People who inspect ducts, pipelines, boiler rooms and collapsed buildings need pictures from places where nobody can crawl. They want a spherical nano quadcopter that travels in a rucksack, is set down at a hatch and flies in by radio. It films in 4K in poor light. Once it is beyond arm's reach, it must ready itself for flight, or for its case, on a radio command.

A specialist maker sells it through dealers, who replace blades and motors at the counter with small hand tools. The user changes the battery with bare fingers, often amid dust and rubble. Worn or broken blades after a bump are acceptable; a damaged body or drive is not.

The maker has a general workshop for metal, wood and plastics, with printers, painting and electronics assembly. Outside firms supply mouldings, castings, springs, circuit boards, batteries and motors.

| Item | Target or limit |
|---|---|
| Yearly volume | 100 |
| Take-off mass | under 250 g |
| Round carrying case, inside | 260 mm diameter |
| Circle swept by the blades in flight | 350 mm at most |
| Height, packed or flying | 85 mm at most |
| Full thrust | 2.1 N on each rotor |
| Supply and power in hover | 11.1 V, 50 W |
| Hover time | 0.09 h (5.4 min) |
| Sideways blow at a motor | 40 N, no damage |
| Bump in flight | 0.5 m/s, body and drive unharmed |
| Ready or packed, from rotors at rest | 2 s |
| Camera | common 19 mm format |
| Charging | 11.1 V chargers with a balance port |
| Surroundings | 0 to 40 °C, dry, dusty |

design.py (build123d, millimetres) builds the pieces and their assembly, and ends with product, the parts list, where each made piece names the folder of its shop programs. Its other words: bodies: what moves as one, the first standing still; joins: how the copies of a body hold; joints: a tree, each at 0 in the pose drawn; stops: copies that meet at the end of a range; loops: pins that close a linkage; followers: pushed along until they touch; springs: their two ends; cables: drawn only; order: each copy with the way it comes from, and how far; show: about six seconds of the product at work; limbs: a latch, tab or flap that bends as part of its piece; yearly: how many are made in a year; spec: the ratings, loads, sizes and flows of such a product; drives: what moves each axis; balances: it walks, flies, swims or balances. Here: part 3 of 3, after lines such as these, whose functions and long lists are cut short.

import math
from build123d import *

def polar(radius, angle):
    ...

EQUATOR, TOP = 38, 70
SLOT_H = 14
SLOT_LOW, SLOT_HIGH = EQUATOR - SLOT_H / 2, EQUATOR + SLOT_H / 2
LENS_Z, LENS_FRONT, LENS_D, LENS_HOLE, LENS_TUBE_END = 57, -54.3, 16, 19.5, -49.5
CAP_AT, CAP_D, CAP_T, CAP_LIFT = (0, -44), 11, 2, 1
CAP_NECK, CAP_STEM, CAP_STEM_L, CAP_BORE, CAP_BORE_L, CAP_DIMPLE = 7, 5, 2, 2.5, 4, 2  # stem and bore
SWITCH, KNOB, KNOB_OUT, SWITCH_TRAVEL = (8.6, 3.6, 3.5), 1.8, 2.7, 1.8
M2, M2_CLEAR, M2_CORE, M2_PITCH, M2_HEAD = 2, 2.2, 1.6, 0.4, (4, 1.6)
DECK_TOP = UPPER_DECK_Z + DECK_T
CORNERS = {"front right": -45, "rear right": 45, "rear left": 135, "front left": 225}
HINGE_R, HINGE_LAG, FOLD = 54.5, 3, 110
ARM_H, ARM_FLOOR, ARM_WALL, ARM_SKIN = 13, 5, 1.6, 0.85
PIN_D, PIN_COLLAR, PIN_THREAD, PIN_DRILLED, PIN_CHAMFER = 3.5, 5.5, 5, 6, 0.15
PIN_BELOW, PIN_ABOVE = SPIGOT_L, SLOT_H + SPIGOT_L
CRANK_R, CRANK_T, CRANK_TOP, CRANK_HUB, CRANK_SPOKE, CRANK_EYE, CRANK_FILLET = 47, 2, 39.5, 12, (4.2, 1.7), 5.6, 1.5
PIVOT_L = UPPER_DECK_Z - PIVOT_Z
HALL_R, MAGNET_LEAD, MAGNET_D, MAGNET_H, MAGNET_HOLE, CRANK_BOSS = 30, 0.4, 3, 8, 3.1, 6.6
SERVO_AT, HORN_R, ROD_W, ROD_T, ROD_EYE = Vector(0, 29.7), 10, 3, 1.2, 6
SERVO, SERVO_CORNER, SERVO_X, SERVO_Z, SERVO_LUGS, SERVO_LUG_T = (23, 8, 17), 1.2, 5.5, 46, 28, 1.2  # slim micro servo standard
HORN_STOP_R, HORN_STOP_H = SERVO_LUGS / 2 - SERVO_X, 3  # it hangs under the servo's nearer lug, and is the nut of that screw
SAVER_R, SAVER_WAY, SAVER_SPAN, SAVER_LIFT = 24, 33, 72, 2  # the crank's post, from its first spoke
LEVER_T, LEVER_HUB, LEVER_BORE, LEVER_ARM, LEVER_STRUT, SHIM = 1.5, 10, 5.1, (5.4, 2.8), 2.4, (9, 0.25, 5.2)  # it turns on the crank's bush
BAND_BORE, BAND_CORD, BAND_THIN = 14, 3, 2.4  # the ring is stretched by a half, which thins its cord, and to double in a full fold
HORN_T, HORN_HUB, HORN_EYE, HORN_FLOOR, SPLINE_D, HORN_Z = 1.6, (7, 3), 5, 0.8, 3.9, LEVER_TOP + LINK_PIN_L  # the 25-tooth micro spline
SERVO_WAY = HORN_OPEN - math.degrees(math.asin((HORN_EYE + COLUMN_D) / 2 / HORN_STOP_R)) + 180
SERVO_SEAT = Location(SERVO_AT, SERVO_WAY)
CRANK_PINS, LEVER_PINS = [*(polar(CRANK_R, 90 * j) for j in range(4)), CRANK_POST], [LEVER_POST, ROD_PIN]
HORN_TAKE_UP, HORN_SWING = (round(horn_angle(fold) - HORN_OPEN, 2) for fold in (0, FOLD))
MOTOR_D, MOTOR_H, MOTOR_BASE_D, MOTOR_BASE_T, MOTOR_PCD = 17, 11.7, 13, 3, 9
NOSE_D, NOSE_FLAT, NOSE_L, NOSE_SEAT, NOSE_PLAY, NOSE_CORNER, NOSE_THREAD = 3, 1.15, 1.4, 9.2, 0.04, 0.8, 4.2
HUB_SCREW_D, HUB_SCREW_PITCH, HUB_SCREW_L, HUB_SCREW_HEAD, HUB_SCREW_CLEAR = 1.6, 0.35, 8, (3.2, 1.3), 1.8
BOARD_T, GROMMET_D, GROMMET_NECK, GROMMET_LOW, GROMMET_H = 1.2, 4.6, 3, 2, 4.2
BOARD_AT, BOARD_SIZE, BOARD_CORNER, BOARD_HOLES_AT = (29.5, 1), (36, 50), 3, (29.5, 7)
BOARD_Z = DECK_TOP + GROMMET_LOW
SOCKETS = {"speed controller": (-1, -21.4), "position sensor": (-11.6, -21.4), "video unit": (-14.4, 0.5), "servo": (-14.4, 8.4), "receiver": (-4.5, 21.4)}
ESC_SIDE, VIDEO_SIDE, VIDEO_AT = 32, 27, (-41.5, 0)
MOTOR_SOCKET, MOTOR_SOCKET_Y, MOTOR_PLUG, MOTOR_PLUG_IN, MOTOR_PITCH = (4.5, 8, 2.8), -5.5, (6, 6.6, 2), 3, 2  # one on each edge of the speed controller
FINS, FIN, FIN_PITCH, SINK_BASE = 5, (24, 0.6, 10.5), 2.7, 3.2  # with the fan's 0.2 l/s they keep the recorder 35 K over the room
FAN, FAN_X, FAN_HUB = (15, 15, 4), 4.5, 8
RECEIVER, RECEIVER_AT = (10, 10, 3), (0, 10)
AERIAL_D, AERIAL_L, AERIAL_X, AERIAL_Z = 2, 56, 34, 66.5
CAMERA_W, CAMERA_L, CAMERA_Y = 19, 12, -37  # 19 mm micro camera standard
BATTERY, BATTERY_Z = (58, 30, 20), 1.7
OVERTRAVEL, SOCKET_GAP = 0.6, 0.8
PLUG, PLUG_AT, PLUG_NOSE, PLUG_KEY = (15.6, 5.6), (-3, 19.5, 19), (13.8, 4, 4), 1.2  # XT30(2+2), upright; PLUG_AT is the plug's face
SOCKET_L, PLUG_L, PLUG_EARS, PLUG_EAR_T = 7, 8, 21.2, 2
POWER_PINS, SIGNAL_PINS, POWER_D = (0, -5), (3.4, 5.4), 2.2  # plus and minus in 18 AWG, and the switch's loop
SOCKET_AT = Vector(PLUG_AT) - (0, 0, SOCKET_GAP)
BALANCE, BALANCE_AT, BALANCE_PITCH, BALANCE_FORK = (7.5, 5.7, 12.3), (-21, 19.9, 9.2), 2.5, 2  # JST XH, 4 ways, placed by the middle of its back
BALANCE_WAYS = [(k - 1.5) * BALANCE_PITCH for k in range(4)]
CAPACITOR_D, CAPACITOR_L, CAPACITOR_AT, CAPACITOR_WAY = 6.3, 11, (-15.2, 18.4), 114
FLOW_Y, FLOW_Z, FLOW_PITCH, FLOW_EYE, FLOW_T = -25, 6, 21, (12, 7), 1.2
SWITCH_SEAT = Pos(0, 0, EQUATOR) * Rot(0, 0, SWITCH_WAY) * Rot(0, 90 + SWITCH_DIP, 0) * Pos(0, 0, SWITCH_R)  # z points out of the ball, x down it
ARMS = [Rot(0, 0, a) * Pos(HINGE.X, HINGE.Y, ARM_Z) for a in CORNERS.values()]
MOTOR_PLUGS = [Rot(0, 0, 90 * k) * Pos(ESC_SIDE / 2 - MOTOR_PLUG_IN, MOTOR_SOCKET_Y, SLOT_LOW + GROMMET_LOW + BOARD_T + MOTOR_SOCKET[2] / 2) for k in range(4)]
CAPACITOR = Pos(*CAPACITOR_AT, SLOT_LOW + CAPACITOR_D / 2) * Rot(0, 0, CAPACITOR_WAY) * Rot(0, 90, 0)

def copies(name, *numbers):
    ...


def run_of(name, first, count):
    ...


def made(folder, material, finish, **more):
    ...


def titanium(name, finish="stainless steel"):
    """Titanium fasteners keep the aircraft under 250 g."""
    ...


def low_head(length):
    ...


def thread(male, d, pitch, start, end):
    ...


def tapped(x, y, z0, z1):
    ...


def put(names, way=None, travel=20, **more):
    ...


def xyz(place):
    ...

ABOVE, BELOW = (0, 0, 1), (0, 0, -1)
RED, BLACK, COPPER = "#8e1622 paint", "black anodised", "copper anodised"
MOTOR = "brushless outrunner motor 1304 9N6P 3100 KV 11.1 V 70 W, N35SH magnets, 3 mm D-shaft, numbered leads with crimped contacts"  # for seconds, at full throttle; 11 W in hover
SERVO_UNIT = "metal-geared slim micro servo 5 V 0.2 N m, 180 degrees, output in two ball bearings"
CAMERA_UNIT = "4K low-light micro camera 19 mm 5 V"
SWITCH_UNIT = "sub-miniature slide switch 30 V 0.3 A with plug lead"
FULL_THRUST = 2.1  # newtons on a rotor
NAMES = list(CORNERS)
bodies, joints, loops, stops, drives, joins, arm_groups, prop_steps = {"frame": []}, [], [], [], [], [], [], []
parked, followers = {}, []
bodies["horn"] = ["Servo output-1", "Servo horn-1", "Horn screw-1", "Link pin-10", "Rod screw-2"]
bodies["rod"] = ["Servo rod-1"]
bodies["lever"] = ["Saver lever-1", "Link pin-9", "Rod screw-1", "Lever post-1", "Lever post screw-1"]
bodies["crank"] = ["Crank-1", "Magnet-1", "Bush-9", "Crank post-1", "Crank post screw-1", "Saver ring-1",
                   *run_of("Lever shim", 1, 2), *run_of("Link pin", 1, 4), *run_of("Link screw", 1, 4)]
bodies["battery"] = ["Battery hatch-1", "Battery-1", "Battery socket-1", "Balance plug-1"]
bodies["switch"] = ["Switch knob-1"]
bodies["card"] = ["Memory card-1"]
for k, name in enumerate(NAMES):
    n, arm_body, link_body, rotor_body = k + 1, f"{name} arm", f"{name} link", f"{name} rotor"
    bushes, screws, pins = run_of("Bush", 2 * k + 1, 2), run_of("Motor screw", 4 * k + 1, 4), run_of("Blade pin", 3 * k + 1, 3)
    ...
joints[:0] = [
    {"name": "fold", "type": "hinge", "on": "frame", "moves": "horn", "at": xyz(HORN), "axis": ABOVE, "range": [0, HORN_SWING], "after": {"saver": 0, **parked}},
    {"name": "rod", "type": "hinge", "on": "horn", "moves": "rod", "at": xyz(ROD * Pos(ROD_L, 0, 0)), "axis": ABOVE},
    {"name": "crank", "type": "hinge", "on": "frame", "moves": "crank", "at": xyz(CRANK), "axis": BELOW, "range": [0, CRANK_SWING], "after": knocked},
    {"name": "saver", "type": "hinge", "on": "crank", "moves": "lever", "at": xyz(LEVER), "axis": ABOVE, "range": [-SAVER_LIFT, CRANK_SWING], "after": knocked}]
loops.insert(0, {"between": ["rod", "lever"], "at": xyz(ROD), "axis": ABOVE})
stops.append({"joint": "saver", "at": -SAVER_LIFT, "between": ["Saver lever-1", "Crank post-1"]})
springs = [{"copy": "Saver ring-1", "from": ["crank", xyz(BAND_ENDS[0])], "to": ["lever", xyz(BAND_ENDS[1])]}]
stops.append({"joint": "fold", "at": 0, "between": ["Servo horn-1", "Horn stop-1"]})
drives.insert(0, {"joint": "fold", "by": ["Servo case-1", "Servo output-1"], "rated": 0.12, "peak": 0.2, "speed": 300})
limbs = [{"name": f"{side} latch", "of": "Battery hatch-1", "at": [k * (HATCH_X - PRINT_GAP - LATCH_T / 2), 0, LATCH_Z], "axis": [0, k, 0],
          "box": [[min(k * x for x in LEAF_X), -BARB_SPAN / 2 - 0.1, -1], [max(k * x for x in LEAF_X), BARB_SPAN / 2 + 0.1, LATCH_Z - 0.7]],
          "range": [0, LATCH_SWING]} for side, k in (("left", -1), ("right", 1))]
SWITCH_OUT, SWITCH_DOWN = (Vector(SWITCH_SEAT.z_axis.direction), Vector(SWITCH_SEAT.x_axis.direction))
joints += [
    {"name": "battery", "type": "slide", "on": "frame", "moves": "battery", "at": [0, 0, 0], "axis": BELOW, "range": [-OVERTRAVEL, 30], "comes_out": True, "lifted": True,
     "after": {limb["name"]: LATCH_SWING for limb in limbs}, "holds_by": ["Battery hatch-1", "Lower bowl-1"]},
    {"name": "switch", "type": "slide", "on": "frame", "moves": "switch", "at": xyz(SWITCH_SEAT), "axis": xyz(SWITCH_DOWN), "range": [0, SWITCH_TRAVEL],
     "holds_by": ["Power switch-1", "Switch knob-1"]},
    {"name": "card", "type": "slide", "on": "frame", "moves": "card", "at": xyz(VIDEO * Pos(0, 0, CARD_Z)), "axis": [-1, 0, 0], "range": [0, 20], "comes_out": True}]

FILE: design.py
stops += [{"joint": "battery", "at": -OVERTRAVEL, "between": ["Battery hatch-1", "Lower bowl-1"]},
          {"joint": "card", "at": 0, "between": ["Memory card-1", "Video unit-1"]},
          *[{"joint": "switch", "at": end, "between": ["Switch knob-1", "Power switch-1"]} for end in (0, SWITCH_TRAVEL)]]


def spun(turns):
    return {name: angle + 360 * turns for name, angle in parked.items()}


def lead(d, colour, *points, on="frame"):
    return {"d": d, "finish": f"{colour} rubber", "through": [[on, xyz(Vector(at)), list(way)] for at, way in points]}


def bundle(d, colours, through):
    """Three cores that lie against each other along one way."""
    cores = [{"d": d, "finish": f"{colour} rubber", "through": []} for colour in colours]
    side = Vector(0.1, 0.1, 1)
    for body, at, way in through:
        along = Vector(way).normalized()
        side = (side - along * side.dot(along)).normalized()
        for j, core in enumerate(cores):
            core["through"].append([body, xyz(Vector(at) + side.rotate(Axis((0, 0, 0), along), 120 * j) * 0.6 * d), xyz(along)])
    return cores


def harness(*points):
    """Supply, return and signals of one unit, in 28 AWG."""
    return bundle(0.6, ("red", "black", "white"), [("frame", at, way) for at, way in points])


def socket(name, above=0.0):
    return (BOARD_AT[0] + SOCKETS[name][0], BOARD_AT[1] + SOCKETS[name][1], BOARD_Z + BOARD_T + above)


def into(name):
    """The last two points of a lead that drops into a socket of the flight board."""
    return (socket(name, 4.5), BELOW), (socket(name), BELOW)


def motor_leads(k):
    """Three 26 AWG phase leads: through the arm's floor, out at its heel, and in a slack loop to their plug."""
    turn, duct = CORNERS[NAMES[k]], ARM_FLOOR / 2
    in_arm = [((51.8, 4.4, 4), (-1, 0.27, -0.6)), ((46, 6.3, duct), (-1, 0.35, 0)), ((34, 11, duct), (-1, 0.2, 0)), ((22, 11.2, duct), (-1, -0.1, 0)),
              ((8, 8.2, duct), (-1, -0.3, 0)), ((-5, 3.6, duct), (-1, -0.45, 0))]
    in_body = [((41, 1.5, 34), (-1, 0.7, 0)), ((39.5, 15, 34), (-0.2, 1, 0)), ((30, 21, 34.5), (-1, -0.5, 0))]
    aim = lambda v: xyz(Vector(v).rotate(Axis.Z, turn))
    cores = bundle(1.2, ["black"] * 3, [(f"{NAMES[k]} arm", xyz(ARMS[k] * Pos(at)), aim(way)) for at, way in in_arm]
                   + [("frame", aim(at), aim(way)) for at, way in in_body])
    for core, j in zip(cores, (0, 1, -1)):
        core["through"].append(["frame", xyz(MOTOR_PLUGS[k] * Pos(MOTOR_PLUG[0], j * MOTOR_PITCH, 0)), xyz(polar(-1, 90 * k))])
    return cores


def power_leads(colour, k):
    """From the pack's side to its socket, all inside the hatch's outline, and from the plug to the speed controller."""
    x, y, z = Vector(PLUG_AT) + (POWER_PINS[k], 0, 0)
    low = 5.2 - 2.3 * k
    return [
        lead(POWER_D, colour, ((24, BATTERY[1] / 2, low + 2), (0, 1, 0)), ((17, 21.8, low + 0.5), (-1, 0, -0.1)), ((x + 7 + 2 * k, 20.3, low), (-1, -0.1, 0)),
             ((x, y, SOCKET_AT.Z - SOCKET_L), ABOVE), on="battery"),
        lead(POWER_D, colour, ((x, y, z + PLUG_L), ABOVE), ((x, ESC_SIDE / 2, SLOT_LOW + GROMMET_LOW + BOARD_T / 2), (0, -1, 0.6)))]


def switch_leads(k):
    """One side of the loop that turns on the pack's protection board: from the pack to its socket, and from the plug round the bowl to the switch."""
    x, y, z = Vector(PLUG_AT) + (SIGNAL_PINS[k], 0, 0)
    return [
        lead(0.6, "white", ((20, BATTERY[1] / 2, 9 + k), (0, 1, 0)), ((15, 20.5, 8 + k), (-1, 0, 0)), ((x + 3, y, 8 + k), (-1, 0, 0)),
             ((x, y, SOCKET_AT.Z - SOCKET_L), ABOVE), on="battery"),
        lead(0.6, "white", ((x, y, z + PLUG_L), ABOVE), ((x, y + 3, 29), (0, 1, 0)), ((-8, 30 + k, 27), (-1, 0.1, 0)), ((-36 - k, 12 + k, 27), (-0.3, -1, 0)),
             ((-28 - k, -30, 26), (0, -1, 0)), (xyz(SWITCH_SEAT * Pos(0, 1 - 2 * k, -SWITCH[2])), xyz(SWITCH_OUT)))]


def balance_lead(colour, height):
    """From one end of a cell, through the protection board's charge port, to the balance plug."""
    x, y, z = Vector(BALANCE_AT) + (0, 0, height)
    return lead(1, colour, ((x + 4, BATTERY[1] / 2, z), (0, 1, 0)), ((x, y, z), (-1, 0, 0)), on="battery")


# Supply rails
#   VBAT   pack, 11.1 V, 41 A: its protection board is the main switch, and in flight trips only on a short, at 60 A; then the XT30 (30 A), two 18 AWG
#          leads, the speed controller and its capacitor. 4.5 A in hover. Full throttle is governed to 21,000 rpm: 4 x 7.6 A at 85 % duty, and 1 A, make
#          27 A. The speed controller's current limit holds the pack at 28 A whatever its charge
#   CHARGE with the pack drawn, from any 3S charger that charges through its balance lead: 12.6 V, 0.55 A, by the charging lead, the XH plug (3 A) and four 26 AWG leads.
#          This port needs no switch loop; the protection board cuts it at 4.25 V on any cell, and by its thermistor below 0 and above 45 C
#   VBAT   1 A through the eight-way lead to the flight board, and on to the video unit, which feeds the camera and, with 5 V, its fan
#   +5V    converter U4 on the flight board, 0.4 A: D3
#   +4V7   from +5V by D3 or from USB by D1, 0.3 A: receiver, position sensor, 3.3 V regulator. USB feeds nothing else, and charges 7 uF
#   SERVO  converter U5 on the flight board, 5 V, 1 A peak: fold servo
#   +3V3   regulator U6, 0.15 A: processor, gyroscope, barometer, Hall switch
# Drives and sensors
#   rotors 1 to 4: speed controller channels 1 to 4 (12 A; 2.2 A in hover, 7.6 A at most, 1 A to park), by the motor leads and plugs; DShot from J1
#   power switch and stop: a loop of under 1 mA through the XT30's two signal pins; with the switch off, or the battery drawn, the pack's contacts are dead
#   fold servo: J4, 3 ways.  Video unit: J3, 5 ways.  Position sensor: J2, and receiver, with the disarm switch and failsafe: J5, both 4 ways with one pin-out
#   USB: J6, with the TVS array U8 on its data lines and VBUS
#   blades clear of the shell: the crank's magnet under Hall switch U7, within about 30 degrees of open; a knock that folds the arms further cuts and brakes the rotors
VIDEO_EDGE = VIDEO_AT[1] + 1 - VIDEO_SIDE / 2
cables = [
    *[core for k in range(4) for core in motor_leads(k)],
    *power_leads("red", 0), *power_leads("black", 1), *switch_leads(0), *switch_leads(1),
    *map(balance_lead, ("black", "blue", "yellow", "red"), BALANCE_WAYS),
    *[lead(0.6, "grey", (xyz(CAPACITOR * Pos(-1.5 - k, 0.5 - 2 * k, 0)), xyz(polar(-1, CAPACITOR_WAY))), ((-10, 15.5 + 2 * k, 36.6), (1, 0, -0.1)),
           ((PLUG_AT[0] + POWER_PINS[1 - k], ESC_SIDE / 2 - 0.5, 34.2), (0.3, -0.3, -1))) for k in (0, 1)],
    *harness(((4, -ESC_SIDE / 2, 34), (0, -1, 0)), ((15, -26, 35), (1, -0.2, 0)), ((27, -26.3, 42), ABOVE), ((27.5, -26.3, 53), ABOVE), *into("speed controller")),
    *harness(((0, FLOW_Y, FLOW_Z + 4), ABOVE), ((-12, -33, 20), (0, -0.6, 1)), ((3, -34, 26), (1, 0.3, 0.4)), ((12, -30, 32.5), (1, 0.2, 0.4)),
             ((24, -26.5, 42), ABOVE), ((24, -26.5, 52), (-0.2, 0, 1)), *into("position sensor")),
    *harness(((VIDEO_AT[0] + VIDEO_SIDE / 2, VIDEO_AT[1] - 3, 50), (1, 0, 0)), ((-5, -6, 54), (1, 0, 0.3)), ((10, -4, 58), (1, 0.8, 0)), *into("video unit")),
    *[lead(0.6, colour, ((VIDEO_AT[0] + FAN_X - 2 - k, FAN[1] / 2, 60), (0, 1, 0)), ((VIDEO_AT[0] + 1 - k, 11, 56), BELOW), ((VIDEO_AT[0] + 1 - k, 11, BOARD_Z + SINK_BASE), BELOW))
      for k, colour in enumerate(("red", "black"))],
    *harness((xyz(SERVO_SEAT * Pos(SERVO_X + SERVO[0] / 2, 0, 60.5)), xyz(polar(1, SERVO_WAY))), ((23, 28, 62), (0, -1, 0.1)), ((17, 15, 60.5), (-0.4, -1, -0.5)),
             *into("servo")),
    *harness(((RECEIVER_AT[0], RECEIVER_AT[1] + RECEIVER[1] / 2, DECK_TOP + 1.4), (0.3, 1, 0.4)), ((7, 21, 53), (1, 0.4, 0.7)), ((17, 23, 57.5), (1, 0, 0.2)), *into("receiver")),
    # The three leads to the upper shell are long enough to lift it and reach their plugs
    lead(1, "black", ((0, CAMERA_Y + CAMERA_L / 2, LENS_Z + 1), (0, 1, 0)), ((0, -16, 63), (-0.3, 1, 0.2)), ((-14, -12, 64), (-0.7, -1, 0)),
         ((-28, -25, 56), (-1, -0.2, -0.5)), ((VIDEO_AT[0] + 2, VIDEO_EDGE, 50), (0, 1, 0))),
    lead(1.1, "grey", ((VIDEO_AT[0] - 3, VIDEO_EDGE, 50), (0, -1, 0)), ((-44, -22, 56), (0.2, -0.2, 1)), ((-35, -15, 64), (1, 0.2, 0.2)),
         ((-27, -30, 64), (0.3, -1, 0)), ((-17, -45, 64.5), (1, -0.1, 0.1)), ((-5, -44.5, 65.8), (1, 0, 0)), ((*CAP_AT, TOP - CAP_STEM_L), (0.5, 0, 1))),
    lead(1.1, "grey", ((RECEIVER_AT[0] - RECEIVER[0] / 2, RECEIVER_AT[1], DECK_TOP + 1.4), (-1, 0, 0.3)), ((-12, 8, 56), (0, -0.2, 1)), ((-2, 2, 64), (1, -0.5, 0)),
         ((18, -14, 63), (1, -0.4, -0.2)), ((32, -9, 57.5), (0.3, 1, 0)), ((AERIAL_X, 0, AERIAL_Z - AERIAL_D / 2), ABOVE)),
]

product = {
    "name": "Spherical confined-space inspection quadcopter",
    "yearly": 100,
    "pieces": {
        "Upper shell": made("upper_shell", "PA12", RED),
        "Lower bowl": made("lower_bowl", "PA12", RED),
        "Battery hatch": made("battery_hatch", "PA12", RED),
        "Antenna cap": made("antenna_cap", "ABS", "black plastic"),
        "Camera bracket": made("camera_bracket", "PA12", "black plastic"),
        "Lower deck": made("lower_deck", "aluminium 7075-T6", BLACK),
        "Upper deck": made("upper_deck", "aluminium 7075-T6", BLACK),
        "Battery pad": made("battery_pad", "foam", "black plastic"),
        "Flight board": made("flight_board", "FR4", "green plastic"),
        "Post": made("post", "aluminium 6061-T6", BLACK),
        "Hinge pin": made("hinge_pin", "aluminium 7075-T6", BLACK,
                          threads=[tapped(0, 0, PIN_ABOVE, PIN_ABOVE - PIN_THREAD), tapped(0, 0, -PIN_BELOW, PIN_THREAD - PIN_BELOW)]),
        "Bush": made("bush", "acetal (POM)", "black plastic"),
        "Crank": made("crank", "aluminium 7075-T6", BLACK, threads=[tapped(*xyz(at)[:2], 0, -CRANK_T) for at in CRANK_PINS]),
        "Crank pivot": made("crank_pivot", "aluminium 7075-T6", BLACK, threads=[tapped(0, 0, 0, PIVOT_L)]),
        "Saver lever": made("saver_lever", "aluminium 7075-T6", BLACK, threads=[tapped(*xyz(at)[:2], 0, LEVER_T) for at in LEVER_PINS]),
        "Crank post": made("crank_post", "aluminium 6061-T6", BLACK),
        "Lever post": made("lever_post", "aluminium 6061-T6", BLACK),
        "Saver ring": {"bought": f"elastic ring {BAND_BORE} x {BAND_CORD}, EPDM 70 Shore A, 2 MPa at 50 % stretch", "finish": "black rubber",
                       "material": "rubber EPDM", "grams": 0.45},
        "Lever shim": {"bought": "PTFE thrust washer 5.2 x 9 x 0.25", "finish": "white plastic", "material": "PTFE", "grams": 0.02},
        "Servo rod": made("servo_rod", "aluminium 7075-T6", BLACK),
        "Link": made("link", "acetal (POM)", "#2a2b2d plastic"),
        "Link pin": made("link_pin", "stainless steel 303", "stainless steel"),
        "Link screw": titanium("ISO7045 M2x4", "blackened steel"),
        "Arm": made("arm", "PA12", "black plastic"),
        "Notched arm": made("notched_arm", "PA12", "black plastic"),
        "Seat ring": made("seat_ring", "aluminium 6061-T6", COPPER),
        "Foot": made("foot", "PA12", "black plastic"),
        "Hub": made("hub", "aluminium 6061-T6", COPPER),
        "Hub cap": made("hub_cap", "aluminium 6061-T6", COPPER),
        "Blade CCW": made("blade_ccw", "plywood", "teak"),  # both hands are birch veneers under tinted varnish
        "Blade CW": made("blade_cw", "plywood", "teak"),
        "Motor base": {"bought": MOTOR, "finish": BLACK, "material": "aluminium", "grams": 0.8,
                       "threads": [tapped(*xyz(polar(MOTOR_PCD / 2, 45 + 90 * j))[:2], 0, MOTOR_BASE_T) for j in range(4)]},
        "Motor stator": {"bought": MOTOR, "finish": "copper", "material": "copper", "grams": 2.3},
        "Motor bearing": {"bought": MOTOR, "finish": "steel", "material": "steel", "grams": 0.2},
        "Motor can": {"bought": MOTOR, "finish": "blackened steel", "material": "steel", "grams": 2.2},
        "Motor bell": {"bought": MOTOR, "finish": "copper", "material": "aluminium", "grams": 0.9,
                       "threads": [thread(False, HUB_SCREW_D, HUB_SCREW_PITCH, (0, 0, MOTOR_H + NOSE_L), (0, 0, MOTOR_H + NOSE_L - NOSE_THREAD))]},
        "Motor plug": {"bought": "keyed 3-way crimp plug, 2 mm pitch, 8 A", "finish": "white plastic", "grams": 0.12},
        "Servo case": {"bought": SERVO_UNIT, "finish": "black plastic", "grams": 7.5},
        "Servo output": {"bought": SERVO_UNIT, "finish": "steel", "material": "steel", "grams": 0.5, "threads": [tapped(0, 0, 0, 4.5)]},
        "Servo horn": {"bought": "aluminium servo arm, 25-tooth micro spline, M2 at 10 mm", "finish": "aluminium", "material": "aluminium", "grams": 0.45,
                       "threads": [tapped(HORN_R, 0, 0, HORN_T)]},
        "Servo spacer": {"bought": "aluminium spacer 2.2 x 4 x 4.5", "finish": "aluminium", "material": "aluminium", "grams": 0.11},
        "Horn stop": {"bought": "round aluminium standoff M2 x 3", "finish": BLACK, "material": "aluminium", "grams": 0.06,
                      "threads": [tapped(0, 0, 0, HORN_STOP_H)]},
        "Speed controller": {"bought": "4-in-1 brushless speed controller 4 x 12 A, 2-4S, with motor sockets, current limit, sine drive "
                                       "and a stored parking angle for each channel",
                             "finish": "#14305a plastic", "grams": 5},
        "Capacitor": {"bought": "low-ESR electrolytic capacitor 220 uF 25 V", "finish": "#1c1c30 plastic", "grams": 0.6},
        "Video unit": {"bought": "4K recorder with 5.8 GHz video transmitter 7-26 V 3 W, with heat sink", "finish": "aluminium", "grams": 9},
        "Video fan": {"bought": "fan 15 x 15 x 4, 5 V 0.2 W", "finish": "black plastic", "grams": 1.3},
        "Memory card": {"bought": "microSD card", "finish": "black plastic", "grams": 0.25},
        "Receiver": {"bought": "2.4 GHz radio receiver 5 V", "finish": "#14305a plastic", "grams": 0.5},
        "Radio antenna": {"bought": "2.4 GHz dipole antenna", "finish": "black plastic", "grams": 0.5},
        "Video antenna": {"bought": "5.8 GHz helical stub antenna", "finish": "brass", "grams": 0.2},
        "Camera": {"bought": CAMERA_UNIT, "finish": "black plastic", "grams": 6,
                   "threads": [thread(False, M2, M2_PITCH, (k * CAMERA_W / 2, 0, 0), (k * (CAMERA_W / 2 - 3.5), 0, 0)) for k in (-1, 1)]},
        "Camera glass": {"bought": CAMERA_UNIT, "finish": "#23244a plastic", "material": "glass", "grams": 0.3},
        "Position sensor": {"bought": "optical-flow and distance sensor module 5 V", "finish": "black plastic", "grams": 1.5},
        "Battery": {"bought": "lithium-polymer battery pack 3S 11.1 V 550 mAh 75C with 60 A protection board, cell monitor, fuse, thermistor, "
                              "switch lead and balance lead",
                    "finish": "#3a3f4a plastic", "grams": 51},
        "Power switch": {"bought": SWITCH_UNIT, "finish": "steel", "grams": 0.27},
        "Switch knob": {"bought": SWITCH_UNIT, "finish": "black plastic", "grams": 0.03},
        "Power plug": {"bought": "XT30(2+2) panel plug 30 A", "finish": "yellow plastic", "grams": 1.4,
                       "threads": [tapped(k * PLUG_EARS / 2, 0, PLUG_L - PLUG_EAR_T, PLUG_L) for k in (-1, 1)]},
        "Battery socket": {"bought": "XT30(2+2) socket 30 A", "finish": "yellow plastic", "grams": 1.1},
        "Balance plug": {"bought": "JST XH 4-way balance plug 3 A", "finish": "white plastic", "grams": 0.35},
        "Column": {"bought": "round aluminium standoff M2 x 14", "finish": BLACK, "material": "aluminium", "grams": 0.27,
                   "threads": [tapped(0, 0, 0, SLOT_H)]},
        "Grommet": {"bought": "silicone damping grommet M2", "finish": "blue rubber", "material": "silicone", "grams": 0.06},
        "Board stop": {"bought": "self-adhesive nylon spacer 4 x 1.8", "finish": "black plastic", "material": "PA6", "grams": 0.03},
        "Lead tape": {"bought": "self-adhesive glass-cloth tape 4.5 wide", "finish": "#cfc8bc plastic", "material": "fabric", "grams": 0.03},
        "Magnet": {"bought": f"MAGNET {MAGNET_D}x{MAGNET_H}"},  # NdFeB N35, either pole up; bonded with epoxy, upright and flush with the crank's underside
        "Blade pin": {"bought": "ISO2338 1.5x6"},
        "Blade bush": {"bought": "thin-wall brass tube 2 x 0.225, 3.5 long", "finish": "brass", "material": "brass", "grams": 0.04},
        "Blade washer": {"bought": "felt washer 1.55 x 4.4 x 0.5", "finish": "#9a6a45 plastic", "material": "felt", "grams": 0.003},
        "Pivot washer": {"bought": "ISO7089 M2"},
        "Stop pin": {"bought": "ISO2338 2x16"},
        "Insert": {"bought": "INSERT M2x4"},
        "Shell screw": titanium("ISO7045 M2x10", "blackened steel"),
        "Shell washer": titanium("small washer to ISO 7092, 2.2 x 4.5 x 0.3", "blackened steel"),
        "Post screw": titanium("ISO7045 M2x10"),
        "Post washer": titanium("small washer to ISO 7092, 2.2 x 4.5 x 0.3"),
        "Board screw": titanium("ISO7045 M2x8"),
        "Flight board screw": low_head(8),  # the saver passes under their heads
        "Rod screw": low_head(3),
        "Crank post screw": titanium("ISO7045 M2x5"),
        "Lever post screw": titanium("ISO7045 M2x3"),
        "Column screw": titanium("ISO7045 M2x4"),
        "Servo screw": titanium("ISO7045 M2x10"),
        "Bracket screw": titanium("ISO7045 M2x5"),
        "Plug screw": titanium("ISO7045 M2x4"),
        "Pivot screw": titanium("ISO7045 M2x4"),
        "Horn screw": titanium("ISO7045 M2x4"),
        "Camera screw": titanium("ISO7045 M2x4"),
        "Sensor screw": titanium("ISO7045 M2x5"),
        "Motor screw": titanium("ISO7045 M2x10", "blackened steel"),
        "Hub screw": titanium("ISO7045 M1.6x8", "blackened steel"),
        "Locknut": titanium("ISO10511 M2"),
    },
    "bodies": bodies,
    # Each screw without a locknut has thread locker
    "joins": joins + [
        ["Bush-9", "Crank-1", "press"],
        ["Servo horn-1", "Servo output-1", "press"],
        ["Battery-1", "Battery hatch-1", "glue"], ["Battery socket-1", "Battery hatch-1", "glue"], ["Balance plug-1", "Battery hatch-1", "glue"],
        ["Power switch-1", "Lower bowl-1", "glue"], ["Magnet-1", "Crank-1", "glue"], ["Capacitor-1", "Lower deck-1", "glue"],
        ["Video fan-1", "Video unit-1", "glue"],
        ["Receiver-1", "Upper deck-1", "glue"], ["Radio antenna-1", "Upper shell-1", "glue"], ["Video antenna-1", "Antenna cap-1", "glue"],
        ["Antenna cap-1", "Upper shell-1", "glue"],
        *[[c, "Lower deck-1", "glue"] for c in run_of("Battery pad", 1, 2)], *[[c, "Upper deck-1", "glue"] for c in run_of("Board stop", 1, 4)],
        *[[c, "Upper shell-1", "press"] for c in copies("Insert", 5, 6)], *[[c, "Lower bowl-1", "press"] for c in copies("Insert", 7, 8)]],
    "joints": joints,
    "loops": loops,
    "stops": stops,
    "followers": followers,
    "springs": springs,
    "limbs": limbs,
    "drives": drives,
    "balances": True,  # it flies
    "cables": cables,
    "order": [
        put("Lower deck-1"), put(run_of("Hinge pin", 1, 4), ABOVE),
        {"group": "speed controller", "steps": [put("Speed controller-1"), put(run_of("Grommet", 1, 4), ABOVE)]},
        put("@speed controller", ABOVE), put(run_of("Board screw", 1, 4), ABOVE), put(run_of("Locknut", 5, 4), BELOW), put("Capacitor-1", ABOVE),
        put(run_of("Post", 1, 4), ABOVE), put(run_of("Post washer", 1, 4), ABOVE), put(run_of("Post screw", 1, 4), ABOVE), put(run_of("Locknut", 1, 4), BELOW),
        *[step for group in arm_groups for step in (group, put("@" + group["group"], ABOVE, 30))],
        *[put(f"Motor plug-{k + 1}", path=[xyz(polar(MOTOR_PLUG[0], 90 * k)), [0, 0, 20]]) for k in range(4)],

        {"group": "upper deck", "steps": [
            put("Upper deck-1"), put(run_of("Column", 1, 4), BELOW), put(run_of("Column screw", 1, 4), ABOVE),
            put("Crank pivot-1", BELOW), put("Pivot screw-1", ABOVE), put(run_of("Servo spacer", 1, 2), ABOVE),
            put(["Servo case-1", "Servo output-1"], ABOVE), put("Servo screw-2", BELOW), put("Locknut-17", ABOVE),
            put("Servo screw-1", ABOVE), put("Horn stop-1", BELOW),
            put(run_of("Board stop", 1, 4), ABOVE),
            {"group": "flight board", "steps": [put("Flight board-1"), put(run_of("Grommet", 5, 4), ABOVE)]}, put("@flight board", ABOVE),
            {"group": "video unit", "steps": [put("Video unit-1"), put(run_of("Grommet", 9, 4), ABOVE)]}, put("@video unit", ABOVE),
            put([*run_of("Board screw", 5, 4), *run_of("Flight board screw", 1, 4)], BELOW), put(run_of("Locknut", 9, 8), ABOVE),
            put(["Receiver-1", "Video fan-1"], ABOVE),
            {"group": "crank", "steps": [
                put("Crank-1"), put("Bush-9", BELOW), put(["Magnet-1", "Lever shim-1", "Crank post-1"], ABOVE), put("Saver lever-1", ABOVE),
                put(["Lever shim-2", "Lever post-1"], ABOVE), put(["Crank post screw-1", "Lever post screw-1"], ABOVE), put("Saver ring-1", in_place="wound"),
                {"group": "horn", "steps": [put("Servo horn-1"), put("Servo rod-1", BELOW), put("Link pin-10", BELOW), put("Rod screw-2", BELOW)]},
                put("@horn", ABOVE), put(run_of("Link", 1, 4), ABOVE), put(copies("Link pin", 1, 2, 3, 4, 9), ABOVE),
                put([*run_of("Link screw", 1, 4), "Rod screw-1"], ABOVE)]},
            put("@crank", BELOW), put("Pivot washer-1", BELOW), put(["Pivot screw-2", "Horn screw-1"], BELOW)]},
        # The upper deck finds the four pressed pins by their chamfers; the stop pins follow one by one through its slots.
        # The links are pinned to the arms with the horn backed off until the strut meets the crank, so that the ring doesn't pull on them
        put("@upper deck", ABOVE, 40), put(run_of("Column screw", 5, 4), BELOW), put(run_of("Stop pin", 1, 4), ABOVE),
        put(run_of("Link pin", 5, 4), ABOVE), put(run_of("Link screw", 5, 4), ABOVE), put(run_of("Battery pad", 1, 2), BELOW),
        {"group": "bowl", "steps": [
            put("Lower bowl-1"), put(copies("Insert", 7, 8), ABOVE, 40), put("Position sensor-1", ABOVE, 40), put(run_of("Sensor screw", 1, 2), ABOVE, 40),
            put(["Power switch-1", "Switch knob-1"], path=[xyz(-10 * SWITCH_OUT), [0, 0, 20]]),
            put("Power plug-1", ABOVE), put(run_of("Plug screw", 1, 2), BELOW, 30)]},
        put("@bowl", BELOW, 40), put(run_of("Shell washer", 5, 4), BELOW, 30), put(run_of("Shell screw", 5, 4), BELOW, 30),
        {"group": "shell", "steps": [
            put("Upper shell-1"), put(copies("Insert", 5, 6), BELOW, 30), put("Antenna cap-1", ABOVE), put("Video antenna-1", BELOW, 35),
            put("Radio antenna-1", BELOW, 35),
            {"group": "camera", "steps": [put("Camera bracket-1"), put(["Camera-1", "Camera glass-1"], (0, -1, 0)),
                                          put("Camera screw-1", (-1, 0, 0)), put("Camera screw-2", (1, 0, 0))]},
            put("@camera", path=[[0, 12, 0], [0, 0, -35]]), put(run_of("Bracket screw", 1, 2), BELOW, 30)]},
        put("@shell", ABOVE, 40), put(run_of("Shell washer", 1, 4), ABOVE, 30), put(run_of("Shell screw", 1, 4), ABOVE, 30),
        *prop_steps, put(run_of("Seat ring", 1, 4), BELOW), put(run_of("Foot", 1, 4), BELOW),
        {"group": "battery", "steps": [put("Battery hatch-1"), put("Battery-1", (0, -1, 0), 40), put("Battery socket-1", (0, 1, 0)), put("Balance plug-1", ABOVE)]},
        # Last, and after any change of motor, the parking is taught from the pilot's radio: each channel's holding field is stepped round until a blade stands over
        # its pod's tick, and that angle is stored. The flight board allows a fold only once all four are stored
        put("@battery", BELOW, 30), put("Memory card-1", (-1, 0, 0))],
    "show": [
        {"move": spun(4), "seconds": 1.8, "steady": True},
        {"move": {"fold": HORN_TAKE_UP, "crank": 0}, "seconds": 0.25},
        {"move": {"fold": HORN_SWING, "saver": -SAVER_LIFT}, "seconds": 1.2},
        {"move": {"fold": HORN_TAKE_UP, "saver": -SAVER_LIFT}, "seconds": 1.2},
        {"move": {"fold": 0, "crank": 0}, "seconds": 0.25},
        {"move": spun(9), "seconds": 1.8, "steady": True}],
    "spec": {
        "grams": 244,
        "volts": 11.1, "watts": 50, "run_hours": 0.09,  # in hover
        "loads": [{"on": f"Seat ring-{n}", "newtons": FULL_THRUST, "way": ABOVE} for n in (1, 2, 3, 4)],
        "work": [{"drive": "fold", "by": "motor", "out": "front right arm", "travel": FOLD, "newtons": 50, "rated": 120}]},
}
